**Six-axis arc welding arm**

**Who needs it**
- A firm that rents welding cells to steel fabricators by the month. Its units are moved often, run by people who didn't set them up, and earn nothing while in repair.

**Performance**
- Reach: 2 m class, from the turning axis to the tool face.
- Payload: 6 kg, torch included.
- Base turns at least 150° each way. Base, shoulder and elbow move at 140°/s or more.
- Repeats a point within ±0.1 mm.
- At most 350 kg with a full wire spool, for the firm's hoists.

**Hard use**
- Two shifts a day among spatter, grinding dust and splashed water: IP54.
- The torch cable must not catch on the work.
- If base, shoulder or elbow overruns at full speed, only cheap parts that can be changed on site may be damaged.
- One fitter with hand tools changes any motor in half a shift.

**Must fit**
- Floor plinths: four M16 anchors on a 335 mm square, two 12 mm dowels at opposite corners of a rectangle 260 mm deep and 340 mm wide.
- Tool face: 62 h6 spigot, eight M4 on a 56 mm circle, one 4 mm pin.
- Torches: 350 A at 60 % duty, with a 24 mm cable.
- Wire: 1.2 mm, on 270 mm spools with 15 kg of wire, carried on the machine.
- The fleet's control cabinets: 220 V servo supply, 24 V for brakes and wire feed, 5 V for position signals.

**Volume, cost and maker**
- 600 a year. Build cost under €8,000, without cabinet and torch.
- The maker is a foundry with a machine shop. Its mill can't take a casting close to a metre long, and its tumbler takes nothing over 300 mm.

**Design reasoning**

**What two metres and six kilograms ask of the shoulder**

The worst static case is the arm stretched level. With estimated link masses, and the cables left out, the moment about the shoulder (J2) is 9.81 × (50 kg × 0.38 m lower arm + 42 × 0.83 elbow and feeder + 20 × 1.43 forearm + 5 × 1.78 wrist + 6 × 2.0 payload), or about 1,010 N m. A size 110 cycloidal reducer is rated 1,078 N m. That leaves under 70 N m, and this margin decides much of the layout.

The 15 kg spool could ride on the elbow, close to the feeder. With its reel it would add 15.7 × 9.81 × 0.76 = 117 N m, which is too much. It goes on the turret, and a conduit leads the wire to a feeder behind the elbow. Ten more kilograms halfway along the forearm would cost 140 N m, so the housings from the elbow outward are cast in A356 aluminium. Base, turret and lower arm are ductile iron, which is stiffer for the same section.

A parallel link with the elbow motor at the shoulder would take 8 kg off the elbow and save 60 N m. It would also add a link and its bearings, and restrict the elbow's swing. I keep a plain chain of six joints: 150 mm forward to J2, 760 to the elbow, 195 up and 1,005 along to the wrist, and 105 to the tool face.

**Six drives**

±0.1 mm at 2 m is 10 seconds of arc, so each joint ends in a cycloidal or strain wave reducer. Belts and bevels stand before it, where its ratio divides their slack.

- J1: 2 kW through 111:1 gives 848 N m rated and 2,540 peak. Stretched, the arm has about 165 kg m², so it reaches 159°/s (2.8 rad/s) in 0.18 s at best.
- J2: 3 kW and the same reducer, 1,078 N m against 1,010.
- J3: 1.5 kW through 121:1, 412 N m against about 280.
- J4: 400 W, a 28:52 belt and 50:1, 76 N m against 17 from wrist and payload, with the payload 120 mm beyond the tool face and the wrist bent square.
- J5: 200 W through 80:1, 34 N m against the same 17.
- J6: 200 W through 40.5:1, 18 N m against 6, for a payload 100 mm off its axis.

At 3,000 rpm, 111:1 gives 162°/s. J2's twelve M12 screws, at about 70 kN each and 0.15 friction, hold some 8 kN m against the drive's 2.7 kN m peak. At the floor, J2's peak pulls each rear anchor with 2.7 kN m / 0.335 m / 2, about 4 kN.

**The torch cable goes through the middle**

Outside the wrist, a 24 mm cable bent on three diameters makes a loop 168 mm across, just where the work is. I lead it through the middle instead. The M4 threads on the 56 mm circle leave room for a 44 mm bore in the tool flange; J4 has a 50 mm guide sleeve.

The wrist motors therefore can't sit on the centre line. They lie across the forearm's hump, 420 and 330 mm behind J5, and drive belts along two hollow beams. J5's reducer holds one side of the fork and a 65 × 85 ball bearing the other. J6's belt turns a 40:54 bevel pair, whose pinion runs on the J5 axis. J5 thus drags J6 along, at 240 / 40.5 = 6°/s at most, which the controller corrects.

J4's own reducer shouldn't carry the forearm alone. A bearing 110 mm in front of it takes about 200 N m / 0.11 m = 1.8 kN, and is rated 18.3 kN.

**Stops that are cheaper than the arm**

Rigid stops would pass an overrun into castings and reducers. J1, J2 and J3 have soft ones, behind each end of their range.

- J1: an S355 pin, 28 mm thick, stands free for 50 mm. The drive's peak puts 2,540 / 0.211 = 12 kN on it: 280 MPa at its root, under S355's 345, so it stays straight. An overrun carries about 650 J and bends it.
- J2: two aluminium cups with 185 mm² of wall. Peak torque with the arm's weight gives 27 kN, or 145 MPa. The wall yields near 51 kN and then folds.
- J3: two S355 bushes with tapered necks, which bend inside 60 mm deep bores. The drive's peak with the weight, (1,029 + 280) / 0.109 = 12 kN, acts 15.5 mm above the 15 mm neck and puts about 590 MPa on it, even with the screw's help. S355 bar of the bush's 25 mm yields at 345, so the neck must be thickened, or its steel changed, before release.

Each is a small turned piece. Cups and bushes are held by one screw each. The J1 pin is pressed into the base under the turret's rim, so to change it the base must be raised off the floor, J1's screws undone from below and the turret hoisted off. Before release this stop must be redesigned so that its pin can be changed with the turret in place. The pin is 101 mm long, with 42 mm free under its boss, so it can't drop out, and the turret's rim closes the way up. An opening in the rim that lets a bent pin through, and a seat that lets go of it, have still to be worked out and tried. The model still has the pressed-in pin.

**Getting the lines past the joints**

J1 turns 330° in all. Loose loops would rub on the castings, so two rotary cable chains run round the pedestal, bending on 59 mm. One carries power and signals, the other the welding cable, gas, air and user lines. At 60 % duty the 70 mm² welding cable carries 350 × √0.6 = 271 A effective, or 3.9 A/mm².

A 24 mm sleeved harness climbs inside the hollow lower arm and makes a free loop over the elbow. At J4, four 6 mm leads roll round a fixed acetal drum. Potted junctions in turret and elbow let a motor lead be changed alone. Gas runs in one length to its valve.

**Made 600 times a year**

At this number, dies for large castings are hard to pay back within the cost limit. The housings and their hollow covers are sand cast, with 1.2 to 3° of draft on most faces, 3 mm of stock on housing faces and 2 mm on covers. The lower arm is about 970 mm long, too long for the mill, so it needs a larger machine, and both reducers' registers are ground. The maker has no such machine, so an outside shop must be found for this casting before the first is poured, and the shop's price counted in the build cost. Brackets, the turret's lid and most plates are laser-cut sheet, bent where needed; those over 300 mm are deburred by hand. Shafts, stops and mounts are turned.

The cost limit also decides what is shared. J1 and J2 have one reducer and one motor flange, J5 and J6 one motor, and five pulleys are alike. Motors, reducers, the bevel set, belts, bearings, shaft seals, connectors, feeder and torch are bought.

**Assembly and repair**

The turret gets both large reducers, is hoisted onto the base by three eyes, and J1's carrier is screwed to the base from below. Motors 1 and 2 follow, then the lower arm. The elbow is built on the bench with J3 and J4 and bolted on. Extension and forearm, with the wrist already in its fork, come next, then wrist motors, belts, covers, harness, feeder, spool and torch.

J1's motor lifts out beside J2's hub. The J2 and J3 motors come out on the far side, and the wrist motors under the long covers. The brakes are in the motors, so the arm must be held first. A loose prop can slip and drop the arm on a lone fitter, so J2 and J3 are each locked by an M12 screw, with the lower arm upright and the forearm level. J2's is 50 mm long and goes through a boss on the turret, J3's is 120 mm long and goes through the elbow, and both end in threads in the lower arm. In that pose either joint bears about 280 N m. This puts 1.9 kN on J2's screw, 147 mm from its axis, and 2.5 kN on J3's, at 110 mm. Where they cross the gaps of 10 and 7 mm they bend with about 240 MPa, and class 8.8 yields at 640. They are turned in hand-tight, so that they don't draw the castings together. If a motor can't drive to the pose, the arm is slung from a hoist and brought there with the brake released. Both screws come in the machine's box, and no machine may be rented out without both. J4 is the slow one: the feeder and torch cable come off before its belt cover.

**Check against the brief**

- Reach: met, 150 + 760 + 1,024 + 105 = 2,039 mm.
- Payload: to be tested. On estimated masses J2 is at 94 % of its rating when stretched level, and the cables' few kilograms take up part of the rest, so long holds there need a temperature test.
- Base turn: met, 165° each way. Speed: met, 159, 159 and 169°/s.
- Repeatability: to be tested.
- Mass: not shown. The estimate is 318 kg with spool, feeder and torch, only 9 % under 350, so the first machine must be weighed.
- IP54: to be tested. The joints and the covers of belts and harness are sealed, but the turret's tub is open in front of its lid, so there the motor and plugs must keep water out themselves. The parts list doesn't ask this of them yet, and the feeder's rolls need a cover, which isn't in the model.
- Torch cable: to be tested. From elbow to torch it lies inside the arm or between the forearm's beams, but near the ends of J5's travel a bend on three diameters bows a few centimetres out of the fork. The welding cable along the lower arm, the wire conduit and the harness loop are exposed too.
- Overrun: missed at J1, whose pin can't be changed without lifting the turret off. J1's pin and J2's cups bear their drives' peak; J3's bushes don't, and must be redrawn. All bending and folding is to be tested. A stop is spent after one hit at full speed.
- Motor change in half a shift: to be tested, J4 first.
- Plinth: met, anchors on 335 mm, dowels 260 × 340. Tool face: met, 62 mm spigot, eight M4 and a pin on 56 mm. Torch: met, 400 A parts and a 44 mm bore. Spool: met, 270 mm and 15 kg. Supply: 220, 24 and 5 V met; the firm must still say whether its amplifiers give J2's 48 A peak.
- Cost: not costed, which must be done before release. Shared drives, sand castings and cut sheet serve it.
- Maker: missed by the lower arm, which is too long for its mill.

Some points stay open. J4, J5 and J6 have no hard stops, so a control fault could overwind J4's leads or the torch cable: stops or an independent range limit must be added. Even in range, the torch cable twists up to 190 + 210 = 400° over 1.09 m, which its maker must be asked about. At one end of J3's range the harness loop bends on about 57 mm, by estimate, which needs a life test. J1's 18 mm trunk on 59 mm and two of J4's 6 mm leads on 20 mm bend on 3.3 diameters. Moving cables usually want about seven, so the bends must grow or cables rated for them be found.

design.py (build123d, millimetres) builds the pieces and their assembly, and ends with product, the parts list, where each made piece names the folder of its shop programs. Its other words: bodies: what moves as one, the first standing still; joins: how the copies of a body hold; joints: a tree, each at 0 in the pose drawn; couples: gears, screws, belts and cables; cables: drawn only; order: each copy with the way it comes from, and how far; show: about six seconds of the product at work; stands: false if it is held, hung or bolted down; mounted: what a wall, door or bench holds; yearly: how many are made in a year; spec: the ratings, loads, sizes and flows of such a product; drives: what moves each axis; tools: tool points with their payload; unit: two parts of one bought reducer or screw. Part 1 of 7:

FILE: design.py
"""Six-axis hollow-wrist arc welding arm, 2 m class, 6 kg, with its wire spool, feeder and torch."""

import functools
import math
from bisect import bisect
from itertools import accumulate
from typing import NamedTuple

from build123d import *


UP, DOWN, FRONT, BACK, FAR, NEAR = Vector(0, 0, 1), Vector(0, 0, -1), Vector(1, 0, 0), Vector(-1, 0, 0), Vector(0, 1, 0), Vector(0, -1, 0)
PITCH = {3: 0.5, 4: 0.7, 5: 0.8, 6: 1, 8: 1.25, 10: 1.5, 12: 1.75, 14: 2}  # ISO metric coarse
CLEARANCE = {3: 3.4, 4: 4.5, 5: 5.5, 6: 6.6, 8: 9, 10: 11, 12: 13.5, 14: 15.5}
CAP_HEAD = {3: (5.5, 2.5), 4: (7, 3), 5: (8.5, 4), 6: (10, 5), 8: (13, 6), 10: (16, 8), 12: (18, 10), 14: (21, 12)}  # ISO 4762: across, key
BUTTON_HEAD = {3: (5.7, 2), 4: (7.6, 2.5), 5: (9.5, 3)}  # ISO 7380: across, key


def facing(way, at=(0, 0, 0)):
    """The plane at a point that looks along way."""
    return Plane(origin=at, x_dir=(0, 1, 0) if abs(Vector(way).X) > 0.9 else (1, 0, 0), z_dir=way)


def ring(pcd, count, z=0, start=0):
    """Points evenly round the z axis."""
    return [Vector(pcd / 2, 0, z).rotate(Axis.Z, start + 360 * k / count) for k in range(count)]


def seen(place, way):
    """A direction of a placed frame."""
    return (place * Pos(way)).position - place.position


class Holes(NamedTuple):
    """Holes that enter a face which looks along way. kind: "drilled", "tapped", "reamed" or "flat" (a counterbore, whose spots lie on its floor)."""
    way: Vector
    spots: list
    d: float
    depth: float
    kind: str = "drilled"
    through: bool = True
    fine: float = 0

    @property
    def pitch(self):
        return self.fine or PITCH.get(self.d, 0)

    def at(self, place):
        return self._replace(way=seen(place, self.way), spots=[(place * Pos(p)).position for p in self.spots])


class Screws(NamedTuple):
    """A set of screws: spots lie on the tapped face, the heads stand grip further along way."""
    d: int
    length: int
    way: Vector
    spots: list
    grip: float
    standard: str = "ISO4762"

    at = Holes.at

    def seats(self):
        return [Vector(p) + self.way * self.grip for p in self.spots]

    def tapped(self, through=0):
        return Holes(self.way, self.spots, self.d, through or self.length - self.grip + 1.6 * PITCH[self.d], "tapped", bool(through))

    def clear(self):
        return Holes(self.way, self.seats(), CLEARANCE[self.d], self.grip)

    def sunk(self, d, depth):
        return Holes(self.way, self.seats(), d, depth, "flat")


class Seat(NamedTuple):
    """A machined round face, recess or bore: floor is its middle, and it is open along way. island: the diameter left standing; lead: chamfer at the mouth."""
    way: Vector
    floor: tuple
    d: float
    depth: float
    lead: float = 0
    island: float = 0

    def at(self, place):
        return self._replace(way=seen(place, self.way), floor=(place * Pos(self.floor)).position)


def port(way, spot, depth, through=True):
    """The thread of a DIN 906 taper plug, M10 x 1."""
    return Holes(way, [spot], 10, depth, "tapped", through, 1)


# ---- Axes, and the pose
SHOULDER_X, SHOULDER_Z = 150, 500  # J2 from J1 and from the floor
ARM_LENGTH, ELBOW_OFFSET, FOREARM_LENGTH, FLANGE_X = 760, 195, 1005, 105  # J2 to J3, J3 to the J4 line, on to J5, on to the flange
ARM_LEAN, ELBOW_LIFT, WRIST_DIP = 15, 4.8, 54
AT_ARM = Pos(SHOULDER_X, 0, SHOULDER_Z) * Rot(0, -ARM_LEAN, 0)
AT_ELBOW = AT_ARM * Pos(0, 0, ARM_LENGTH) * Rot(0, -ELBOW_LIFT, 0)
AT_FOREARM = AT_ELBOW * Pos(0, 0, ELBOW_OFFSET)
AT_WRIST = AT_FOREARM * Pos(FOREARM_LENGTH, 0, 0) * Rot(0, WRIST_DIP, 0)
DRAFT, STOCK, COVER_STOCK = 1.2, 3, 2  # of the sand castings: degrees, and mm on machined faces
FIT, WIDE_FIT, GRIP = 0.04, 0.12, 0.03  # a pilot is so much under its bored or large milled bore; a small bearing's seat is half so much tight
K5, H7 = 0.02, 0.02  # a thin-section bearing's journal and its housing are so much over size: the inner ring is tight, the outer one floats
SQUEEZE, CORNER_GROOVE = 0.2, 1.4  # of an O-ring's cord: how much it is squeezed, and the chamfer that holds it in a corner


# ---- Cycloidal reducers of J1 to J3; z runs from the carrier's face to the motor
class Cycloid(NamedTuple):
    carrier: float  # diameters
    body: float
    flange: float
    steps: tuple  # where the case begins, its flange begins and ends, the case ends, the carrier ends
    motor_face: float
    case_screws: Screws
    carrier_screws: Screws
    gear_screw: Screws
    crank: tuple  # where a crank's bore opens in the carrier's face, and lets grease through

    def __hash__(self):
        return hash(self.steps)


CLUSTERS = [p for start in (-16, 0, 16) for p in ring(139, 3, 0, start)] + ring(100, 3)
RV110 = Cycloid(182, 208, 244, (14, 30, 52, 68, 78), 100, Screws(10, 40, DOWN, ring(226, 12, 52, 15), 22), Screws(12, 45, DOWN, CLUSTERS, 25), Screws(6, 50, DOWN, [(0, 0, 50)], 36), (-72, 0, 0))
RV40 = Cycloid(135, 160, 190, (12, 24, 42, 56, 64), 80, Screws(8, 35, DOWN, ring(175, 16, 42, 11.25), 18),
               Screws(14, 40, DOWN, [(x, y, 0) for x in (-42.5, 42.5) for y in (-28, 0, 28)], 22), Screws(6, 35, DOWN, [(0, 0, 30)], 20), (0, -52, 0))
REGISTER, MAIN_BEARING_W = 5, 12  # depth of a carrier's recess in its link; width of its angular contact bearings
J1_Z, J2_Y, J3_Y = 105, -156, -135  # the carriers' faces
J1_AXIS = Pos(0, 0, J1_Z)
J2_AXIS = facing(FAR, (SHOULDER_X, J2_Y, SHOULDER_Z)).location
J2_CARRIER = facing(FAR, (0, J2_Y, 0)).location * Rot(0, 0, -90)  # in the lower arm
J3_AXIS = facing(FAR, (0, J3_Y, 0)).location  # in the elbow housing
J3_CARRIER = Pos(0, 0, ARM_LENGTH) * J3_AXIS  # in the lower arm
J1_RATIO, J2_RATIO, J3_RATIO = 111, 111, 121
GEAR_SLEEVE, GEAR_TEETH, MOTOR_PILOT = 35, 14, 5  # input gear: diameter under the lip seal, teeth; length of a motor's pilot
GREASE_WAY, CENTRE_RING, CRANK_RING, GEAR_WASHER = 6, (46, 2), (16, 2), (6.7, 11, 1)  # O-rings in a carrier's face: middle diameter, cord; the bonded seal under a gear's screw


# ---- Servo motors; z runs from the flange's face to the encoder
class Servo(NamedTuple):
    frame: float
    pilot: float
    pcd: float
    flange: float
    shaft: float
    shaft_length: float
    key: tuple  # width, height over the shaft
    stator: float  # lengths
    brake: float
    encoder: float
    cap: float  # the encoder's diameter
    socket: float  # how far the connectors stand out
    plugs: tuple  # their threads: power and brake, encoder


J1_SERVO = Servo(130, 110, 145, 14, 22, 50, (6, 2.5), 127, 45, 28, 80, 14, (32, 17))
J2_SERVO, J3_SERVO = J1_SERVO._replace(stator=152), J1_SERVO._replace(stator=102, plugs=(23, 17))
J4_SERVO = Servo(60, 50, 70, 8, 14, 25, (5, 2), 84, 34, 24, 56, 7, (17, 17))
WRIST_SERVO = J4_SERVO._replace(stator=60)
PLUG_THREAD, PLUGS = 6, {17: (15, 12, 24), 23: (15, 12, 24), 32: (21, 17, 34)}  # angled circular plugs: length engaged; by thread, the height, the barrel's diameter and its reach
HARNESS_THREAD, STRAIGHT_PLUG_L, PUSH_PULL_L = 40, 44, 24  # the junctions' plugs, and how far they stand out
PUSH_PULL_NOSE, PUSH_PULL_LATCH = (3.5, 10), (0.3, 7)  # how much thinner than the plug, and its length; its barbs' height and place


def motor_screws(reducer):
    return Screws(8, 25, UP, ring(J1_SERVO.pcd, 4, reducer.motor_face, 45), J1_SERVO.flange)


# ---- Motor flange of J1 and J2, in the reducer's coordinates
FLANGE_SHOULDER, FLANGE_BOSS, FLANGE_RIM, FLANGE_WEB, FLANGE_CORD = 79, 180, 10, 80, 2
FLANGE_RECESS, GEAR_SEAL, GEAR_SEAL_Z = 160, (GEAR_SLEEVE, 52, 7), 86
FLANGE_SCREWS = Screws(6, 12, DOWN, ring(194, 6, FLANGE_SHOULDER, 30), 4)
VENT_Y = -74  # the grease plug beside a motor
FLANGE_PLUG = port(UP, (0, VENT_Y, RV110.motor_face), RV110.motor_face - FLANGE_WEB)
HUB_D, HUB_RIM, HUB_END = 260, 90, 96  # the turret's two hubs
HUB_BOSS = [(107, HUB_RIM), (104, HUB_END), (0, HUB_END)]  # it keeps the flange's threads blind
HUB_SEATS = dict(face=Seat(DOWN, (0, 0, RV110.steps[2]), HUB_D + 6, STOCK + 1), bore=Seat(DOWN, (0, 0, FLANGE_SHOULDER), RV110.body, FLANGE_SHOULDER - RV110.steps[2], 1),
                 neck=Seat(DOWN, (0, 0, HUB_END + 1), FLANGE_BOSS, HUB_END + 1 - FLANGE_SHOULDER, CORNER_GROOVE * FLANGE_CORD))

# ---- Base
FOOT_H, FOOT_HALF, FOOT_BACK, DRUM_R, BOX_TOP, BOX_BACK, LUG_TOP, BASE_TOP = 25, 192.5, -227.5, 191, 150, -309, 160, 164
FOOT = [(FOOT_BACK, -FOOT_HALF, 10), (FOOT_HALF, -FOOT_HALF, 10), (FOOT_HALF, FOOT_HALF, 10), (FOOT_BACK, FOOT_HALF, 10)]
BOX_SIDE = [(BOX_BACK - 2 * STOCK, 161), (-228, 161, 14), (-205, 121, 20), (-150, 121, 22), (-130, 138)]
BOX_PLAN = [(x, -y, *r) for x, y, *r in BOX_SIDE] + BOX_SIDE[::-1]
BOX_WALL, FOOT_RELIEF = 10, 136
BOX_MOUTH = [(-143, 30, 8), (143, 30, 8), (143, 132, 8), (-143, 132, 8)]
SOCKET_ROOM = [(34, 26, 3), (142, 26, 3), (142, 136, 3), (34, 136, 3)]  # behind the sockets' screws
PEDESTAL_R, TROUGH_R, TROUGH_FLOOR = 120, 177, 14
TROUGH = [(PEDESTAL_R, TROUGH_FLOOR, 5), (TROUGH_R, TROUGH_FLOOR, 5), (TROUGH_R - 2, BASE_TOP + STOCK), (0, BASE_TOP + STOCK), (0, J1_Z + REGISTER + STOCK), (PEDESTAL_R, J1_Z + REGISTER + STOCK, 3)]  # the cable chains roll here
UNDER_PEDESTAL, PEDESTAL_FLOOR = 204, J1_Z - RV110.carrier_screws.grip
ZERO_X, ZERO_LUG = -242, [(-256, -15, 4), (-180, -12), (-180, 12), (-256, 15, 4)]  # pin holes of base and turret are in line at zero
ANCHORS = Holes(UP, [(x, y, FOOT_H) for x in (-167.5, 167.5) for y in (-167.5, 167.5)], 18, FOOT_H)
BASE_DOWELS = Holes(UP, [(130, 170, FOOT_H), (-130, -170, FOOT_H)], 12, FOOT_H, "reamed")
ANCHOR_FACES = Holes(UP, [Vector(p) - UP * 2 for p in ANCHORS.spots], 32, 4, "flat")
BASE_ZERO = Holes(UP, [(ZERO_X, 0, LUG_TOP)], 6, 10, "reamed", False)
V_RING, V_RING_Z = (366, 6.5, 8), 159  # V-ring VL-375 closes the gap under the turret: its seat's diameter, its section, its fitted width
# J1's stop pin runs in a groove under the turret's rim, whose ends it meets 3 degrees past the range. It stands free in a slot for 50 mm: the drive's peak leaves it straight;
# an overrun at full speed bends it, within the chains' travel, and it is then renewed
J1_STOP_R, J1_STOP_ANGLE, J1_PIN, J1_PIN_TOP, J1_SLEEVE = 211, 168, (28, 20), 176, (24, 12)  # the diameters of shank and head; the soft sleeve: diameter, length
J1_PIN_SEAT, J1_PIN_SLOT, J1_PIN_BOSS = Seat(UP, (-J1_STOP_R, 0, 75), J1_PIN[0], 45, 0.5), (30, 62), (54, 86, 66)  # the slot's width and length; the boss's, and its lower face
J1_SLOT_FLOOR = J1_PIN_SEAT.floor[2] + J1_PIN_SEAT.depth
LOCK_WASHERS = {4: (4.3, 8, 0.5), 6: (6.4, 11, 0.7)}  # DIN 6798 A, under the head of each earth screw
EARTH_SCREW = Screws(6, 12, UP, [(-206, -173, FOOT_H + 4)], LOCK_WASHERS[6][2])
EARTH_FACE = Holes(UP, EARTH_SCREW.spots, 18, 2.5, "flat")  # left bare, like the seat of each earth lug
BASE_FIXTURE = Holes(DOWN, [(0, 146, STOCK), (0, -146, STOCK), (146, 0, STOCK)], 9, 14)  # hold it on the mill, and are plugged afterwards
BASE_PORT = port(BACK, (-PEDESTAL_R, 0, J1_Z - 13), 11, False)  # J1's old grease leaves here, by a tube to the connector plate
GREASE_FITTING_L = 18
BASE_SUMP = Holes(UP, [Vector(RV110.crank) + UP * J1_Z], 8, 17, through=False)
BASE_GREASE_WAY = Holes(BACK, BASE_PORT.spots, GREASE_WAY, PEDESTAL_R + RV110.crank[0] - 1)
BASE_SEATS = dict(rim=Seat(UP, (0, 0, BASE_TOP), 2 * DRUM_R, STOCK + 1), pedestal=Seat(UP, (0, 0, J1_Z + REGISTER), 246, STOCK + 1),
                  register=Seat(UP, (0, 0, J1_Z), RV110.carrier, REGISTER, 1), heads=Seat(DOWN, (0, 0, PEDESTAL_FLOOR), 170, STOCK + 1),
                  v_ring=Seat(UP, (0, 0, V_RING_Z), V_RING[0] + 28, BASE_TOP - V_RING_Z, 0, V_RING[0]))

# ---- Connector plate; its own x is the base's -y, its y the base's z, and its z looks to the rear
PLATE_T, PLATE_AT = 4, Plane(origin=(BOX_BACK, 0, 81), x_dir=NEAR, z_dir=BACK).location
PLATE = [(-160, -68, 4), (160, -68, 4), (160, 68, 4), (-160, 68, 4)]
PLATE_SCREWS = Screws(5, 12, UP, [(x, y, 0) for x in (-151, -24, 58, 151) for y in (-60, 60)], PLATE_T)
SOCKETS, SOCKET_CUTOUT = [(-122, 0, PLATE_T), (-58, 0, PLATE_T)], (35, 86)  # heavy-duty rectangular bulkhead housings, size 16 B: holes 32 x 103
SOCKET_FOOT, SOCKET_HOOD, SOCKET_H = (43, 113, 4), (41, 93), 29
SOCKET_HOLES = [(x, y, 0) for x in (-16, 16) for y in (-51.5, 51.5)]
SOCKET_SCREWS = Screws(4, 8, UP, [Vector(at) + Vector(p) for at in SOCKETS for p in SOCKET_HOLES], SOCKET_FOOT[2])
USER_SOCKET, WELD_TERMINAL, GAS_UNIONS = (72, 32, PLATE_T), (74, -24, PLATE_T), [(132, 36, PLATE_T), (132, 2, PLATE_T), (108, 36, PLATE_T)]  # air, gas, and J1's grease drain
USER_THREAD, TERMINAL_THREAD, UNION_THREAD, GLAND_THREAD, PANEL_THREAD, PANEL_PLAY = 24, 32, 14, 32, 12, 0.4
BOARD, BOARD_T, BOARD_X, STANDOFF = (62, 88), 1.6, 8, (4.2, 12)  # encoder battery board
BOARD_HOLES = [(x, y, 0) for x in (-26, 26) for y in (-39, 39)]
CELL_HOLDERS = [(-10, 20), (10, 20)]  # their plus terminals
HOLDER_PEGS = [(x + dx, y - dy) for x, y in CELL_HOLDERS for dx, dy in ((6, 2.75), (-6, 49.25))]
BATTERY_WINDOW, BATTERY_COVER, BATTERY_COVER_T = (64, 90, 3), (82, 106, 5), 2  # the board comes out on a cover of its own
GASKET_SHEET, GASKET_T = 1.2, 1  # flat gaskets, as cut and as squeezed
FOAM_SHEET = 1.5  # the battery cover's gasket is of soft closed-cell foam (ASTM D1056 2A1), which a thin cover on four screws can squeeze
BATTERY_COVER_AT = Pos(BOARD_X, 0, PLATE_T + GASKET_T)  # on the plate
BATTERY_SCREWS = Screws(3, 6, UP, [(x, y, -GASKET_T) for x in (-36, 36) for y in (-48, 48)], GASKET_T + BATTERY_COVER_T)
BOARD_AT = BATTERY_COVER_AT * Pos(0, 0, BATTERY_COVER_T - STANDOFF[1]) * Rot(0, 180, 0)
BOARD_SCREWS = Screws(3, 6, UP, BOARD_HOLES, BOARD_T)
LUG_T = 1
LUG_SCREW = Screws(4, 5, DOWN, [(-90, 4, 0)], LUG_T + LOCK_WASHERS[4][2])  # the harness's earth

# ---- Ties at both ends of J1's loops: a bar behind the connector plate, and two brackets on the turret's floor
TIE_T, TIE_WAIST, BUNDLE = 2, 32, (7, 9)  # the sheet, its width inside a tie; a bundle's half length between its round ends, and their radius
BAR_X, BAR_Y, BAR_Z, BAR_FOOT, BAR_LEGS = -235, 88, 60, 28, ((-138, -110), (76, 104))
BAR_BEND = BOX_BACK + 2 * TIE_T
TIE_BAR = [(BAR_BEND, BAR_LEGS[0][0]), (-250, BAR_LEGS[0][0], 6), (-222, -114, 6), (-222, 114, 6), (-250, 114, 4), (-260, BAR_LEGS[1][1], 4), (BAR_BEND, BAR_LEGS[1][1]), (BAR_BEND, BAR_LEGS[1][0]), (-250, BAR_LEGS[1][0], 6),
           (-250, -100, 6), (-260, BAR_LEGS[0][1], 6), (BAR_BEND, BAR_LEGS[0][1])]
BAR_SCREWS = Screws(4, 6, FRONT, [(BOX_BACK, sum(leg) / 2, BAR_Z - drop) for leg in BAR_LEGS for drop in (11, 21)], TIE_T)
BAR_TIES = [Plane(origin=(BAR_X, hand * BAR_Y, BAR_Z), x_dir=FAR * hand, z_dir=DOWN).location for hand in (1, -1)]
WAY_R, WAY_D, WAY_ANGLES = 154, 42, (180, 206)  # the loops come up through the turret's floor here
WAY_LINES = [[(18, 7, -2), (12, -10, -1)], [(16, -8, 2), (8, 5, 7), (8, 13, 1), (8, 5, -4.5)]]  # diameter, x, y of each line in its grommet; the slits that let it in aren't drawn
TIE_BRACKET, TIE_BRACKET_Y, TIE_Z = (40, 34, 33), -BUNDLE[1] - 0.5, 24  # width, height, foot
TIE_BRACKET_SCREWS = Screws(4, 8, UP, [(x, -32, 0) for x in (-11, 11)], TIE_T)

# ---- J1's two rotary cable chains, one on each side of the pedestal. Each carries its lines in chambers of their own, and keeps their bend; angles are those of the far one, and mirrored for the near one
CHAIN_NAMES, CHAIN_HANDS = ("Trunk", "Supply"), (1, -1)
CHAIN_RADII, CHAIN_H, CHAIN_WALL, CHAIN_BEND = (125, 171), 23, 2, 59
CHAIN_LOW = TROUGH_FLOOR + CHAIN_H / 2
CHAIN_HIGH = CHAIN_LOW + 2 * CHAIN_BEND
CHAIN_CHAMBERS = [[(135.5, 16), (157.5, 22)], [(136.5, 18), (152, 10), (163.5, 10)]]  # middle radius, width
CHAIN_TURNS, CHAIN_MOUTH, CHAIN_TONGUE = (44, 27), 132, 170  # where the bends stand with J1 at zero; the fixed end, and the end of its tongue
CHAIN_WAYS, CHAIN_HEAD = [(hand * angle) % 360 for hand, angle in zip(CHAIN_HANDS, WAY_ANGLES)], (42, 38, 19)  # before its way through the floor: the moving end's pad begins, the chain ends, the pad ends
CHAIN_FOOT_SCREWS = Screws(5, 10, UP, [p for hand in CHAIN_HANDS for r in (137, 159) for p in ring(2 * r, 1, TROUGH_FLOOR, hand * (CHAIN_TONGUE - 4))], CHAIN_WALL)
CHAIN_FOOT_THREADS = CHAIN_FOOT_SCREWS.tapped(TROUGH_FLOOR - STOCK)


# ---- Turret
RIM_R, RIM_Z, RIM_TOP, TUB_R, TUB_BACK, TUB_TOP, TUB_WALL, TUB_FLOOR = 228, 165, 187, 190, -219, 290, 13, 181
RIM_MIDDLE = (RIM_Z + RIM_TOP) / 2
APRON = [(170, 190), (225, 192), (280, 207), (335, 229), (390, 253), (445, 271), (500, 279), (555, 279)]  # height, how far the front wall stands out
SCOOP = [(-66, 560), (-66, 503, 20), (52, 462, 70), (135, 290, 70), (260, 290), (260, 560)]  # y, z: cut from the motor side
CHEEK_NEAR, CHEEK_FAR, CHEEK_THIN, CHEEK_STEP = -137, -88, -117, 398
EAR_X, EAR_Y, EAR_SLOPE = -15, -141, 19.5  # the ear's top points at J2's axis; the lower arm's rear cup meets it 3 degrees past the rear end of the range
EAR_TOP = [(x, SHOULDER_Z - (SHOULDER_X - x) * math.tan(math.radians(EAR_SLOPE))) for x in (EAR_X, 30)]
CHEEK_BACK = [(-260, TUB_TOP), (-48, TUB_TOP), (EAR_X, 395, 60), (*EAR_TOP[0], 4), EAR_TOP[1], (EAR_TOP[1][0], 560), (-260, 560)]  # x, z: cut from the rear
CHEEK_PANEL, PANEL_DEPTH = [(-70, 284), (9, 284, 12), (82, 228, 12), (28, 206, 16), (-70, 206)], 3  # sunk into the wall in front of the side box, seen square on
CHEEK_POCKET = [(-30, TUB_FLOOR), (120, TUB_FLOOR), (155, 345, 25), (-5, 345, 25), (-30, 290, 25)]
SIDE_BOX_Y, SIDE_BOX_WALL = -237, 13
SIDE_BOX = [(-132, 197, 20), (122, 197, 26), (72, TUB_TOP, 30), (-132, TUB_TOP, 8)]
HARNESS_EXIT, HARNESS_WAY, EXIT_D = Vector(92, -194, 252.8), Vector(93, 0, 50).normalized(), 46  # on the side box's front wall; the harness's plug passes it
FLOOR_WAYS = [Rot(0, 0, angle) * Pos(WAY_R, 0, TUB_FLOOR) for angle in WAY_ANGLES]
SIDE_BOX_FLOOR = CHEEK_NEAR + 1  # the machined seats on its back wall
SPOT_FACE = (12, 1.5)  # under a screw's head on the tub's floor: diameter, depth
CHAIN_HEAD_SCREWS = Screws(5, 25, UP, [p for hand, way in zip(CHAIN_HANDS, CHAIN_WAYS) for r in (140, 158) for p in ring(2 * r, 1, RIM_Z, hand * (way - CHAIN_HEAD[2] - 4))], TUB_FLOOR - SPOT_FACE[1] - RIM_Z)
CHAIN_HEAD_FACES = CHAIN_HEAD_SCREWS.sunk(*SPOT_FACE)
TURRET_EARTH = Screws(4, 8, NEAR, [(50, SIDE_BOX_FLOOR, 226)], LUG_SCREW.grip)
TURRET_EARTH_FACE = Holes(NEAR, [Vector(TURRET_EARTH.spots[0]) + BACK * 6], 25, 3, "flat")
BOX_ANCHOR, BOX_ANCHOR_SEAT = (-32, SIDE_BOX_FLOOR, 243), [(-12, -30, 10), (26, -30, 10), (26, 30, 10), (-12, 30, 10)]  # the harness is tied to a plate here
DRAIN = [Holes(UP, [(160, 0, TUB_FLOOR)], 10, 8.5, through=False), Holes(FRONT, [(RIM_R, 0, TUB_FLOOR - 6.5)], 7, RIM_R - 161, through=False)]  # leads out through the rim
STOP_GROOVE = (J1_SLEEVE[0] + 2, 12)  # width, depth
TURRET_SEATS = [Seat(DOWN, (0, 0, V_RING_Z + V_RING[2]), V_RING[0] + 28, STOCK, 0, 336), *(Seat(DOWN, way.position + UP * 0.5, WAY_D, TUB_FLOOR - RIM_Z + 0.5) for way in FLOOR_WAYS)]  # the V-ring's track, the grommets' holes
EYE_HOLES = [Holes(UP, [(x, -205, TUB_TOP) for x in (-100, 20)], 12, SIDE_BOX_WALL + 2, "tapped"), Holes(UP, [(25, 188, TUB_TOP + 2)], 12, 22, "tapped", False)]  # for three DIN 580 lifting eyes
TURRET_ZERO = Holes(UP, [(ZERO_X, 0, 180)], 6, 180 - RIM_Z, "reamed")
PAD_Y, SPOOL_PAD = 200, [(-70, 190, 10), (74, 190, 10), (74, TUB_TOP + 2, 10), (-70, TUB_TOP + 2, 10)]
MARK_R, HUB_FACE_Y = 150, J2_Y + RV110.steps[2]  # the J2 zero holes stand on this radius
SHOULDER_ZERO = Holes(NEAR, [(SHOULDER_X, HUB_FACE_Y + 4, SHOULDER_Z + MARK_R)], 6, 22, "reamed")
HUB_TIP = [(0, 0, 104), (0, -110, 6)]  # the boss behind J2's hub is pointed
HUB_HOLES = Holes(DOWN, RV110.case_screws.spots, RV110.case_screws.d - PITCH[RV110.case_screws.d], HUB_END - RV110.steps[2]).at(J2_AXIS)  # its threads are drilled through
ANVIL_ANGLE, ANVIL_RADII, ANVIL_Y = 135, (126, 151), (-139, -72)  # J2's forward stop is cast on the cheek: its face's angle from upright, and its extent
ANVIL_EDGES = [(SHOULDER_X + r * math.sin(math.radians(ANVIL_ANGLE)), SHOULDER_Z + r * math.cos(math.radians(ANVIL_ANGLE))) for r in ANVIL_RADII]
ANVIL = [(*ANVIL_EDGES[1], 3), (165, 318), (150, 340), (SHOULDER_X, SHOULDER_Z)]
J2_HUB_SEATS = {**HUB_SEATS, "face": HUB_SEATS["face"]._replace(d=RV110.flange + 6)}
SIDE_PLATE_SCREWS = Screws(5, 12, NEAR, [(x, SIDE_BOX_Y, z) for x, z in [(-91, 203.5), (-4, 203.5), (81, 203.5), (43, 283.5), (-46, 283.5), (-123, 281)]], PLATE_T, "ISO7380")
GLAND_AT, TURRET_UNION = (-90, SIDE_BOX_Y - PLATE_T, 252), (-46, SIDE_BOX_Y - PLATE_T, 254)
LID_T, LID_EDGE = 2, -100
# The turret's junction is potted on the ends of the trunks and the user cable, and stands on J1's hub. With the lid off, a hand reaches each plug, with 12 mm or more round it
JUNCTION_X, JUNCTION_Y, JUNCTION_Z, JUNCTION_STUB, JUNCTION_FOOT = (-186, -80), (-14, 32), (218, 284), 8, (18, 54, 38)  # its box; how far the sockets stand out; the stand's width, and where its feet end and begin
JUNCTION_SCREWS = Screws(5, 12, UP, [(-110, y, J1_Z + HUB_RIM) for y in (-46, 46)], 4)
HARNESS_SOCKET, USER_ENTRY = facing(NEAR, (-102, JUNCTION_Y[0] - JUNCTION_STUB, 242)).location, (-166, JUNCTION_Y[0], 246)
POWER_SOCKETS = {joint: facing(FAR, (x, JUNCTION_Y[1] + JUNCTION_STUB, 263)).location for joint, x in ((1, -102), (2, -154))}
ENCODER_SOCKETS = {joint: facing(FAR, (x, JUNCTION_Y[1], 228)).location for joint, x in ((1, -90), (2, -128))}
JUNCTION_THREADS = [(HARNESS_THREAD, HARNESS_SOCKET), *((J1_SERVO.plugs[0], mouth) for mouth in POWER_SOCKETS.values())]
LID_SCREWS = Screws(5, 10, UP, [p + Vector(TUB_BACK + TUB_R, 0, 0) for start in (122, 160, 200, 232) for p in ring(2 * TUB_R - TUB_WALL, 1, TUB_TOP, start)], LID_T)

# ---- Spool and its bracket
SPOOL_X, SPOOL_Z, SPOOL_D, SPOOL_W, SPOOL_BORE, COIL = -220, 368, 270, 102, 52.5, (150, 255)  # D270 wire spool
BRACKET_T, BRACKET_BEND, BRACKET_TOP, BRACKET_REACH = 6, 8, 554, 290
BRACKET_X = (-368, -266)
BRACKET = [(-108, 191), (78, 191, 16), (78, 288, 16), (-66, 288, 10), (BRACKET_X[1], 488, 10), (BRACKET_X[1], BRACKET_TOP - BRACKET_T - BRACKET_BEND),
           (BRACKET_X[0], BRACKET_TOP - BRACKET_T - BRACKET_BEND), (BRACKET_X[0], 449, 10)]
BRACKET_SCREWS = Screws(10, 20, FAR, [(54, PAD_Y, 268), (54, PAD_Y, 210), (-48, PAD_Y, 210)], BRACKET_T)
CONDUIT_THREAD, CONDUIT_NUT = 12, (18, 6)  # ISO 4035: across flats, height
CONDUIT_HOLE = Holes(UP, [(-318, 262, BRACKET_TOP)], CONDUIT_THREAD + 0.5, BRACKET_T)
GUARD_D, GUARD_T, GUARD_W, GUARD_GAP, GUARD_MOUTH = 330, 4, 109, 24, 126  # the gap for the wire: degrees, and where its middle lies
SPACER = (6.4, 12, GUARD_T + 0.2)  # steel spacers carry the spindle's screws through the guard, so that the acrylic isn't clamped
SPOOL_AXIS = facing(FAR, (SPOOL_X, PAD_Y + BRACKET_T + SPACER[2], SPOOL_Z)).location
SPINDLE_FLANGE, SPINDLE_D, SPINDLE_L, SPOOL_CAP, BRAKE_T = (90, 10), 24, 80, (80, 14), 3
SPINDLE_SCREWS = Screws(6, 20, DOWN, ring(74, 3, 0, 75), BRACKET_T + SPACER[2])
SPOOL_HUB, HUB_FLANGE, HUB_NUT_PITCH, DRIVE_PIN = (50, 34, 112), (110, 4), 3, (44.5, 9.5, 12)  # turning hub for EN ISO 544 spools: diameter, recess, length; its pin: radius, diameter, length
SPOOL_START = SPINDLE_FLANGE[1] + BRAKE_T + HUB_FLANGE[1]
BRAKE_SPRING, BRAKE_WASHER, BRAKE_SEAT = (2, 16, 5, 26, 22), (8.4, 30, 1.5), SPINDLE_L + 2  # wire, diameter, coils, free and fitted length: 46 N on the felt brakes with 0.8 N m
CAP_SCREW = Screws(8, 50, UP, [(0, 0, SPINDLE_L)], BRAKE_SEAT - SPINDLE_L + 2 * BRAKE_WASHER[2] + BRAKE_SPRING[4])  # sets the brake, and has a locking patch
BRAKE_THREAD = Holes(UP, CAP_SCREW.spots, CAP_SCREW.d, 30, "tapped", False)

# ---- Lower arm. Rows: place along it, inner and outer face (-y), rear and front edge (x), fullness in front and behind, parting
ARM_ROWS = [(-122, 150, 222, -122, 122, 6, 0), (70, 151, 230, -118, 104, 6, 0), (130, 157, 241, -113, 90, (5, 6), 0), (190, 168, 254, -109, 80, (4.5, 6), 0), (250, 181, 268, -105, 71, (4, 6), 0),
            (310, 193, 283, -101, 64, (4, 6), 0), (370, 201, 294, -97, 59, (4, 6), 0), (430, 205, 298, -94, 57, (4, 6), 0), (490, 201, 291, -92, 58, (4, 6), 0), (545, 188, 272, -91, 62, (4, 6), 0),
            (600, 168, 248, -91, 67, (4.5, 6), 0), (655, 144, 223, -91, 74, (5, 6), 0), (705, 131, 205, -92, 84, 6, 0), (852, 129, 194, -92, 92, 6, 0)]
ARM_WALL, ARM_PLANE = 11, Plane(origin=(0, 0, 0), x_dir=UP, z_dir=FRONT)
J2_FLOOR, J3_FLOOR = J2_Y - RV110.carrier_screws.grip, J3_Y - RV40.carrier_screws.grip
J2_RECESS, J3_RECESS = [(0, 0, 106), (-18, 88, 50)], [(0, ARM_LENGTH, 81), (-6, 700, 48)]  # circles that the teardrop openings wrap
ARM_SEATS = dict(j2_face=Seat(FAR, (0, J2_Y + REGISTER, 0), 212, 14), j2_register=Seat(FAR, (0, J2_Y, 0), RV110.carrier, REGISTER, 1), j2_floor=Seat(NEAR, (0, J2_FLOOR, 0), 196, STOCK + 1),
                 j3_face=Seat(FAR, (0, J3_Y + REGISTER, ARM_LENGTH), 190, 10), j3_register=Seat(FAR, (0, J3_Y, ARM_LENGTH), RV40.carrier, REGISTER, 1), j3_floor=Seat(NEAR, (0, J3_FLOOR, ARM_LENGTH), 148, STOCK + 1),
                 j2_relief=Seat(FAR, (0, J2_Y - 1, 0), 24, 1), j3_relief=Seat(FAR, (0, J3_Y - 1, ARM_LENGTH), 24, 1))  # the grinding wheel runs out into the reliefs
ARM_PLUGS = [port(DOWN, Vector(reducer.crank) + DOWN * reducer.carrier_screws.grip, reducer.carrier_screws.grip).at(place) for reducer, place in ((RV110, J2_CARRIER), (RV40, J3_CARRIER))]
# Two padded cups meet the turret's anvil and ear 3 degrees past the ends of J2's range. Each bears the drive's peak with the arm's weight; an overrun at full speed folds it, and it is then renewed
CUP, CUP_FLOOR, CUP_PAD, CUP_PLUG, CUP_Y = (21, 26, 36), 4, 8, 4, -124  # bore, diameter, length; the pad's thickness and its plug's length
CUP_SEAT, FRONT_CUP, REAR_CUP = CUP[2] + CUP_PAD, (1, 42, 139), (-1, 21.5, 151)  # hand, angle from the arm's line to the pad's face, radius
CUPS_AT = [Rot(0, hand * angle, 0) * facing(FRONT * hand, (-hand * CUP_SEAT, CUP_Y, r)).location for hand, angle, r in (FRONT_CUP, REAR_CUP)]
CUP_SCREW = Screws(6, 16, UP, [(0, 0, 0)], CUP_FLOOR)
CUP_THREADS = [CUP_SCREW.at(place).tapped() for place in CUPS_AT]
SHOULDER_LUG_Y = HUB_FACE_Y - 6
FRONT_SEAT, REAR_SEAT = ([(*tuple(Vector(-hand * CUP_SEAT, r + hand * out).rotate(Axis.Z, -hand * angle))[:2], 2) for out in (-15, 15)] for hand, angle, r in (FRONT_CUP, REAR_CUP))
SHOULDER_LUG = [*FRONT_SEAT, (18, 168, 30), *REAR_SEAT]
LUG_RIB, LUG_RIB_W = [(CUP_SEAT + 2, -139), (CUP_SEAT + 2, -170), (0, -170)], 26  # braces the lug under the rear cup: distance from the pad's face, y
ELBOW_LUG, ELBOW_LUG_Y = [(-86, 712, 4), (-91, 672, 4), (-68, 650, 4), (-56, 676, 4)], -100
ARM_ZEROS = [Holes(FAR, [(0, SHOULDER_LUG_Y, MARK_R)], 6, 12, through=False), Holes(FAR, [(-74, ELBOW_LUG_Y, 678)], 6, 42, through=False)]  # the elbow's goes on below the lock screw's thread
# With the lower arm upright and the forearm level, these screws lock J2 and J3 while a motor is out. They come in the machine's box, and aren't drawn
ARM_LOCKS = [Screws(12, 50, FAR, [(20, SHOULDER_LUG_Y, 146)], 32), Screws(12, 120, FAR, ARM_ZEROS[1].spots, -ELBOW_LUG_Y)]
CLAMPS, ANCHOR_PLATES = [(-16, -264, 219), (-9, -273, 556)], [(-20, -250, 156), (-7, -238, 636)]  # middles of the pads' faces
CLAMP_T, CLAMP_W, CLAMP_L, CLAMP_PITCH, CLAMP_BEND, WELD_CABLE = 1.5, 16, 52, 38, 7, 16
CLAMP_H = WELD_CABLE - 1  # inside a saddle, which squeezes the cable onto its pad
CLAMP_SCREWS = Screws(5, 10, NEAR, [(x + s * CLAMP_PITCH / 2, y, z) for x, y, z in CLAMPS + ANCHOR_PLATES for s in (-1, 1)], CLAMP_T, "ISO7380")
ANCHOR_HALF, ANCHOR_TAB, ANCHOR_FOOT, ANCHOR_KNEE, ANCHOR_CRANK, ANCHOR_END = 28, 20, 9, 23, 30, 47  # the tab is cranked over the opening's rim, down to the harness
TIE_DROP, TIE_SLOT, TIE, HARNESS_D = 37, (12, 4), (7.6, 1.5), 24  # a tie pulls the harness against each plate's tab
TIE_SLOTS = [(-13, -TIE_DROP), (13, -TIE_DROP)]
ANCHOR_HOLES = [(s * CLAMP_PITCH / 2, 0) for s in (-1, 1)]
BOX_ANCHOR_AT = Plane(origin=Vector(BOX_ANCHOR) + NEAR * CLAMP_T, x_dir=UP, z_dir=FAR).location * Rot(0, 0, 180)
BOX_ANCHOR_SCREWS = Screws(5, 10, DOWN, [(x, y, CLAMP_T) for x, y in ANCHOR_HOLES], CLAMP_T, "ISO7380").at(BOX_ANCHOR_AT)
ARM_EARTH = Screws(4, 10, NEAR, ANCHOR_PLATES[:1], CLAMP_T + LUG_SCREW.grip)  # through the lower anchor plate, whose pad is left bare

# ---- Timing belts, round-tooth 5 mm
BELT_PITCH, BELT_W, BELT_LAND, BELT_BACK, BELT_TOOTH = 5, 9, 0.57, 1.1, [(1.7, 0), (1.4, 1.1), (0.7, 2)]
GROOVE_R, GROOVE_DEPTH, GROOVE_TIP, GROOVE_MOUTH = 1.55, 2.2, 0.48, 4.12  # HTD 5M: root radius, depth, tip radius, and the width between the tips' centres
PULLEY_W, PULLEY_LIP, PULLEY_PILOT = 12, 1.2, 2
PULLEY_TEETH, J4_PULLEY_TEETH = 28, 52
J4_BELT, J5_BELT, J6_BELT = 85, 196, 160  # teeth
J4_CENTRES, J5_CENTRES, J6_CENTRES = 110.85, (J5_BELT - PULLEY_TEETH) * BELT_PITCH / 2, (J6_BELT - PULLEY_TEETH) * BELT_PITCH / 2
PULLEY_SCREW, SET_SCREW_L, KEY_PLAY = Holes(FAR, [(0, 19.5, 7)], 4, 13, "tapped"), 10, 0.3

# ---- J4, stations along the forearm
J4_AXIS = facing(FRONT, (0, 0, ELBOW_OFFSET)).location  # in the elbow housing
J4_RATIO, J4_BORE, J4_HUB_D = 50, 55, 70
J4_BACK, J4_MOTOR_X, J4_SHOULDER, J4_HUB, J4_OUTPUT, J4_BEARING_X, J4_SEAL_X, J4_NOSE = 133, 141, 143, 128, 185, 268, 283, 292
J4_BODY, J4_FLANGE, J4_CASE_END, J4_BOLTED, J4_BEARING, J4_SEAL = 112, 132, 181, 94, (100, 125, 13), (110, 130, 8)
J4_PARTS = dict(case=[(39, J4_BACK), (J4_FLANGE / 2, J4_BACK), (J4_FLANGE / 2, J4_SHOULDER), (J4_BODY / 2 - FIT / 2, J4_SHOULDER), (J4_BODY / 2 - FIT / 2, J4_CASE_END), (46.5, J4_CASE_END), (46.5, 171), (53, 171), (53, 158),
                      (46.5, 158), (46.5, 141), (42.5, 141), (42.5, 134), (39, 134)],
                bearing=[(46.05, 158), (53, 158), (53, 171), (46.05, 171)],
                output=[(28, 172), (42.5, 172), (42.5, 165), (43.5, 165), (43.5, 146), (46, 146), (46, J4_CASE_END + 0.5), (J4_BOLTED / 2, J4_CASE_END + 0.5), (J4_BOLTED / 2, J4_OUTPUT), (32, J4_OUTPUT), (32, J4_OUTPUT - 2), (28, J4_OUTPUT - 2)],
                input=[(J4_BORE / 2, J4_HUB), (J4_HUB_D / 2 - FIT / 2, J4_HUB), (J4_HUB_D / 2 - FIT / 2, 141.05), (37, 141.05), (37, 146), (43.4, 146), (43.4, 158), (37, 158), (37, 164.95), (J4_HUB_D / 2 - FIT / 2, 164.95),
                       (J4_HUB_D / 2 - FIT / 2, 171.8), (J4_BORE / 2, 171.8)])
J4_INPUT_BEARING, J4_INPUT_BEARINGS_X = (J4_HUB_D, 85, 7), (134, 165)  # the unit's own, which take the belt's pull
J4_CASE_SCREWS = Screws(5, 20, DOWN, ring(122, 8, J4_SHOULDER, 45), J4_SHOULDER - J4_BACK)
J4_OUTPUT_SCREWS = Screws(5, 16, UP, ring(82, 8, J4_OUTPUT), 8)
J4_PULLEY_SCREWS = Screws(3, 20, DOWN, ring(62, 6, J4_HUB), PULLEY_W)
NUT_PLATE = (J4_SERVO.frame, J4_SERVO.frame, 5)  # J4's motor is locked from its own side, clear of the belt, into this plate
J4_MOTOR_SCREWS = Screws(5, 20, UP, ring(J4_SERVO.pcd, 4, J4_BACK, 45), J4_MOTOR_X - J4_BACK + J4_SERVO.flange).at(Pos(J4_CENTRES, 0, 0))
J4_MOTOR_SLOT = 2  # travel for the belt's tension
LOOP_Z, LOOP_RADII, LOOP_BEND = 223, (27, 20), 15  # the wrist leads' rolling loops: their middle, the outer and inner bend, the angle at which they turn
LEAD_DRUM, DRUM_FOOT, DRUM_END = (96, 100), (116, 3), 228  # their standing runs lie on a fixed drum, inside which the shaft's flange and screws turn: its bore and diameter; its foot
DRUM_SCREWS = Screws(3, 8, UP, ring(106, 4, J4_CASE_END, 45), DRUM_FOOT[1])
BARREL_D, SHAFT_FLANGE, SHAFT_END, SHAFT_PILOT, SHAFT_TUBE, SHAFT_BORE = 152, 295, 313, 112, 64, 54
SHAFT_WAYS = Holes(UP, ring(82, 8, SHAFT_END + 3), 13, SHAFT_END + 3 - J4_BEARING_X)  # for the leads, and the driver
LEAD_WAYS, WRIST_LEAD = (135, 180, 225, 270), 6  # each wrist lead is gripped by a split bush in a way of its own, which its slim plug passes; the other ways are plugged
DOWEL, DOWEL_SLOT = (6, 16), 1  # of two dowels, one stands in a hole and one in a slot that points at it and is so much longer than wide
SHAFT_DOWEL = Holes(UP, [(0, -68, SHAFT_END)], DOWEL[0] - 0.02, DOWEL[1] / 2 + 1, through=False)  # clocks the extension
J4_NOTCH, J4_NOTCH_X = (6, 4), J4_NOSE - 12  # width, depth: at J4's zero a gauge lies in the notches of nose and flange
SLEEVE_BORE, SLEEVE_D, SLEEVE_END, SLEEVE_FLANGE = 50, 53.7, 200, (74, 3)  # its root is piloted in the belt cover and its tip runs in the shaft's bore, so that it stays clear of the wave generator
SLEEVE_RING, SLEEVE_RING_SEAT = (56.4, 3), 59  # its O-ring keeps dust from the belt

# ---- Elbow housing and its covers
ELBOW_HUB_D, ELBOW_FACE, ELBOW_MOTOR_Y, COLLAR_Y, WELL_D, BAFFLE_D = 194, J3_Y + RV40.steps[2], J3_Y + RV40.motor_face, 6, 176, 72
NECK = [(20, -88, 30), (92, -66, 40), (281, 118, 6), (281, 170), (150, 170), (128, 112, 30), (20, 60)]
NECK_NEAR, NECK_FAR, NECK_WALL = 58, 50, 7
NECK_WEB, NECK_WEB_Y = [(20, -8), (95, -22, 3), (262, 140, 12), (262, 170), (150, 170), (128, 112, 30), (20, 60)], 8  # the far half stands back behind a web
NECK_RIB, NECK_RIB_Y = [(60, -70, 6), (90, -66, 12), (277, 116, 3), (266, 128, 3), (60, -55, 3)], 68
NECK_ROOM = [(111, -31, 6), (258, 113, 10), (258, 160), (180, 160), (140, 106, 20), (72, 74, 20), (105, 28, 60)]
FAR_ROOM = [(106, 2, 4), (246, 138, 6), (246, 160), (180, 160), (140, 106, 20), (72, 74, 6), (103, 30, 30)]
CHAMBER = [(0, J4_BACK - 10), (53, J4_BACK - 10), (53, 170), (68, 174, 4), (68, 258, 4), (45, 260), (45, J4_NOSE + 10), (0, J4_NOSE + 10)]  # the wrist leads roll here
LOBES = [(0, 0, BARREL_D / 2), (J4_CENTRES, 0, 46)]
TOP_LUGS, TOP_LUG = (166, 237), (22, 84, 42)  # x; width, height over the axis, half length
FEEDER_PAD_X, FEEDER_PAD = -117, [(-117 - STOCK - 1, -18, 4), (-60, -18), (-40, 75), (-117 - STOCK - 1, 75, 4)]
# J3's stops are steel bushes whose thick feet stand on the floors of deep bores. The drive's peak leaves the neck straight; it tapers, so that an overrun at full speed bends it evenly, clear of the bore, and the bush is then renewed
STOP_BUSH, STOP_DEPTH, STOP_NECK, STOP_SLEEVE = (10.5, 20, 20), 60, (15, -2, 7), (24, 13)  # bore, diameter, height; in the casting; the neck above its taper: diameter, from, to; the soft sleeve: diameter, length
STOP_FOOT, STOP_LOBE = (25, -20), (22, 25)  # the foot's diameter and its top, where the taper begins; the lobe's radius at its tip and at its root
STOP_SPOTS = [Vector(95, ELBOW_FACE, -54), Vector(68, ELBOW_FACE, 84)]  # met 6 and 7 degrees past the ends of J3's range
J3_STOPS = Screws(10, 100, NEAR, [p + FAR * STOP_DEPTH for p in STOP_SPOTS], STOP_DEPTH + STOP_BUSH[2])
J3_STOP_SEATS = [Seat(NEAR, p, STOP_FOOT[0], STOP_DEPTH, 1) for p in J3_STOPS.spots]
J3_ZERO = Holes(NEAR, [(ARM_ZEROS[1].spots[0][0], ELBOW_FACE, ARM_ZEROS[1].spots[0][2] - ARM_LENGTH)], 13, 20, "reamed")  # in line with the lower arm's at zero; it takes a stepped gauge pin, or J3's lock screw
J3_ZERO_WAY = Holes(FAR, [Vector(J3_ZERO.spots[0]) - FAR * ELBOW_FACE], CLEARANCE[12], -ELBOW_FACE - J3_ZERO.depth, through=False)
MOTOR_FACE, WELL_RIB = (134, 134, 25), [(-4, -95), (4, -95), (4, -70, 3), (-4, -70, 3)]
HATCH_Y, HATCH_POCKET = -78, [(159, 134, 23), (273, 134, 23), (273, 256, 23), (159, 256, 23)]
HATCH_WINDOW = [(178, 152, 16), (254, 152, 16), (254, 246, 16), (178, 246, 16)]
HARNESS_COVER = [(134, 59, 24), (186, 118, 22), (287, 118, 38), (287, 270, 38), (142, 270, 38), (142, 152, 22), (95, 96, 24)]
HATCH = [(168, 97.5, 2), *HARNESS_COVER[1:-1], (134, 142.5, 2)]  # it reaches under the cover's spout

HARNESS_COVER_H, SPOUT_AT, SPOUT_WAY, COVER_WALL, COVER_SEAT = 52, (140.5, 107), Vector(-0.7, 0, -0.72), 4, 8
HARNESS_COVER_SCREWS = Screws(4, 16, NEAR, [(x, HATCH_Y, z) for x, z in [(186, 262), (228, 262), (279, 218), (279, 176), (227, 126.5), (151.5, 218)]], COVER_SEAT)
SPOUT_SEAL_AT = Plane(origin=(155.2, HATCH_Y, 124.5), x_dir=Vector(0, 0, 1).rotate(Axis.Y, -49.3), z_dir=FRONT.rotate(Axis.Y, -49.3)).location  # y looks out of the hatch
SPOUT_SEAL, SPOUT_SEAL_T, SLIT = [(-24.8, -0.8), (24.8, -0.8), (23.2, 49.2, 15.5), (-23.2, 49.2, 15.5)], 20, 0.4  # the cover squeezes this slit block round its lines
SPOUT_LINES = [(HARNESS_D, -6, 27), (7, 14, 21)]  # diameter, x, y: harness, feeder lead
SPARE_ENTRIES = Holes(BACK, [(HARNESS_COVER[4][0], HATCH_Y - 14, z) for z in (202, 232)], 12, COVER_WALL + 2, "tapped", True, 1.5)  # for the user's lines, and plugged
# The elbow's junction is potted on the harness's end, and lies along two sides of the hatch. Its eight plugs point to the rear, 24 apart; their collets hold the fixed ends of the wrist's loops
HATCH_ENTRY, HATCH_SOCKET_X, HATCH_BLOCK_T = SPOUT_SEAL_T + 8, 246, 44  # its entry face, along the spout; its sockets' face; its thickness
HATCH_BLOCK = [*((p.X, p.Z, 2) for x in (21, -20) for p in [(SPOUT_SEAL_AT * Pos(x, 0, HATCH_ENTRY)).position]), (200, 137, 6), (268, 137, 6), (268, 250, 6), (HATCH_SOCKET_X, 250, 2), (HATCH_SOCKET_X, 151, 3), (188, 151, 10), (171, 165, 2)]
HATCH_BLOCK_SCREWS = Screws(4, 40, NEAR, [(222, HATCH_Y, 144), (262, HATCH_Y, 206)], 32)
HATCH_SOCKETS = {lead: facing(BACK, (HATCH_SOCKET_X, HATCH_Y - out, z)).location for z, leads in ((168, ((3, 1), (3, 0))), (194, ((4, 1), (4, 0))), (218, ((6, 0), (5, 0))), (242, ((6, 1), (5, 1))))
                 for out, lead in zip((9, 33), leads)}  # by joint, and power (0) or encoder (1)
SLIM_PLUG, J3_PLUG_D = 12, 18
ELBOW_EARTH = Screws(4, 8, NEAR, [(152.5, HATCH_Y, 198)], LUG_SCREW.grip)
BELT_COVER_X = 87
BELT_COVER_SCREWS = Screws(4, 16, DOWN, [p for a in (68, 112, 158, 202, 248, 292) for p in ring(142, 1, J4_BACK, a)] + [Vector(J4_CENTRES + 41, 0, J4_BACK)], COVER_SEAT)
BELT_COVER_SCALLOPS, SMALL_DOWEL = BELT_COVER_SCREWS.sunk(12, J4_BACK - BELT_COVER_X), (4, 10)
COVER_DOWELS = Holes(DOWN, [(60, y, J4_BACK) for y in (-56, 56)], SMALL_DOWEL[0] - 0.02, SMALL_DOWEL[1] / 2 + 1, through=False)  # they centre the belt cover on J4
COVER_DOWEL_HOLE, COVER_DOWEL_SLOT = (Holes(UP, [spot], SMALL_DOWEL[0], COVER_DOWELS.depth, "reamed", False) for spot in COVER_DOWELS.spots)
COVER_BOSSES = BELT_COVER_SCREWS.spots + COVER_DOWELS.spots
SLEEVE_ROOT, SLEEVE_PILOT = BELT_COVER_X + 1.5, (54, 6.5)  # the station of the flange's spot face; the pilot's diameter and length
SLEEVE_FACE, SLEEVE_SEAT = Seat(DOWN, (0, 0, SLEEVE_ROOT), SLEEVE_FLANGE[0] + 2, SLEEVE_ROOT - BELT_COVER_X), Seat(UP, (0, 0, BELT_COVER_X - 1), SLEEVE_PILOT[0], 10)
SLEEVE_SCREWS = Screws(3, 8, DOWN, ring(64, 4, SLEEVE_ROOT, 45), SLEEVE_FLANGE[1])
LEAD_PLATE_AT, LEAD_PLATE, LEAD_WINDOW = facing(FAR, (128, NECK_FAR + 3, 62)).location, (62, 2), 32
LEAD_PLATE_SCREWS = Screws(4, 8, UP, ring(50, 4, 0, 45), LEAD_PLATE[1], "ISO7380")
GROMMET_LINES = [(8, -6, 0), (6, 1, 7.5), (6, 7, 0), (5, 1, -7.5)]  # diameter, x, y of the leads of J3 and J4; the slits that let them in aren't drawn
GROMMET, SMALL_CORD = (24, 28, 34), 1.5  # bore, groove, rim; the O-rings of J3's motor and of the wrist
ELBOW_SEATS = dict(face=Seat(NEAR, (0, ELBOW_FACE, 0), 300, STOCK + 1), bore=Seat(NEAR, (0, ELBOW_FACE + 16, 0), RV40.body, 16, 1),
                   pilot=Seat(FAR, (0, ELBOW_MOTOR_Y - MOTOR_PILOT - 1, 0), J3_SERVO.pilot, MOTOR_PILOT + 1, CORNER_GROOVE * SMALL_CORD), leads=Seat(UP, (0, 0, 0), LEAD_PLATE[0] + 8, STOCK + 1).at(LEAD_PLATE_AT),
                   j4_recess=Seat(DOWN, (0, 0, J4_SHOULDER), J4_FLANGE + 1, J4_SHOULDER - J4_BACK).at(J4_AXIS), j4_bore=Seat(DOWN, (0, 0, 176), J4_BODY, 176 - J4_SHOULDER, 0.5).at(J4_AXIS),
                   nose=Seat(UP, (0, 0, J4_NOSE), BARREL_D + 4, 6).at(J4_AXIS), seal=Seat(UP, (0, 0, J4_SEAL_X), J4_SEAL[1], J4_NOSE - J4_SEAL_X, 1).at(J4_AXIS),
                   bearing=Seat(UP, (0, 0, J4_BEARING_X - 1), J4_BEARING[1] + H7, J4_SEAL_X - J4_BEARING_X + 1, 0.5).at(J4_AXIS), shoulder=Seat(UP, (0, 0, 256), 118, J4_BEARING_X - 1 - 256).at(J4_AXIS))
NECK_PLUG = port(NEAR, (226, -NECK_NEAR, 104), NECK_WALL + 2)  # drains the neck; no grease lies behind it
J3_PLUG = port(UP, (0, VENT_Y, RV40.motor_face + STOCK), ELBOW_MOTOR_Y + STOCK - ELBOW_SEATS["bore"].floor[1]).at(J3_AXIS)
TOP_HOLES = Holes(UP, [(x, y, ELBOW_OFFSET + TOP_LUG[1]) for x in TOP_LUGS for y in (-30, 30)], 6, 9, "tapped", False)

# ---- Wire feeder and its bracket, in the elbow's coordinates
SHEET_T, SHEET_BEND, SHELF_Z, INSULATOR_T = 4, 4, 98, 3
CHEEKS_Y, FEEDER_CHEEK = (-91, -3), [(FEEDER_PAD_X, -16), (FEEDER_PAD_X, SHELF_Z), (-194, SHELF_Z), (-197, 48, 6), (-139, -16, 6)]
FEEDER_BRACKET_SCREWS = Screws(8, 20, BACK, [(FEEDER_PAD_X, y, z) for y in (-64, -30) for z in (0, 58)], SHEET_T)
SHELF, SHELF_LIP = [(-196, -93, 4), (-120, -93, 4), (-120, -83), (14, -83, 6), (14, 64, 6), (-196, 64, 6)], (-114, -72, 20)  # the lip: from, to, depth
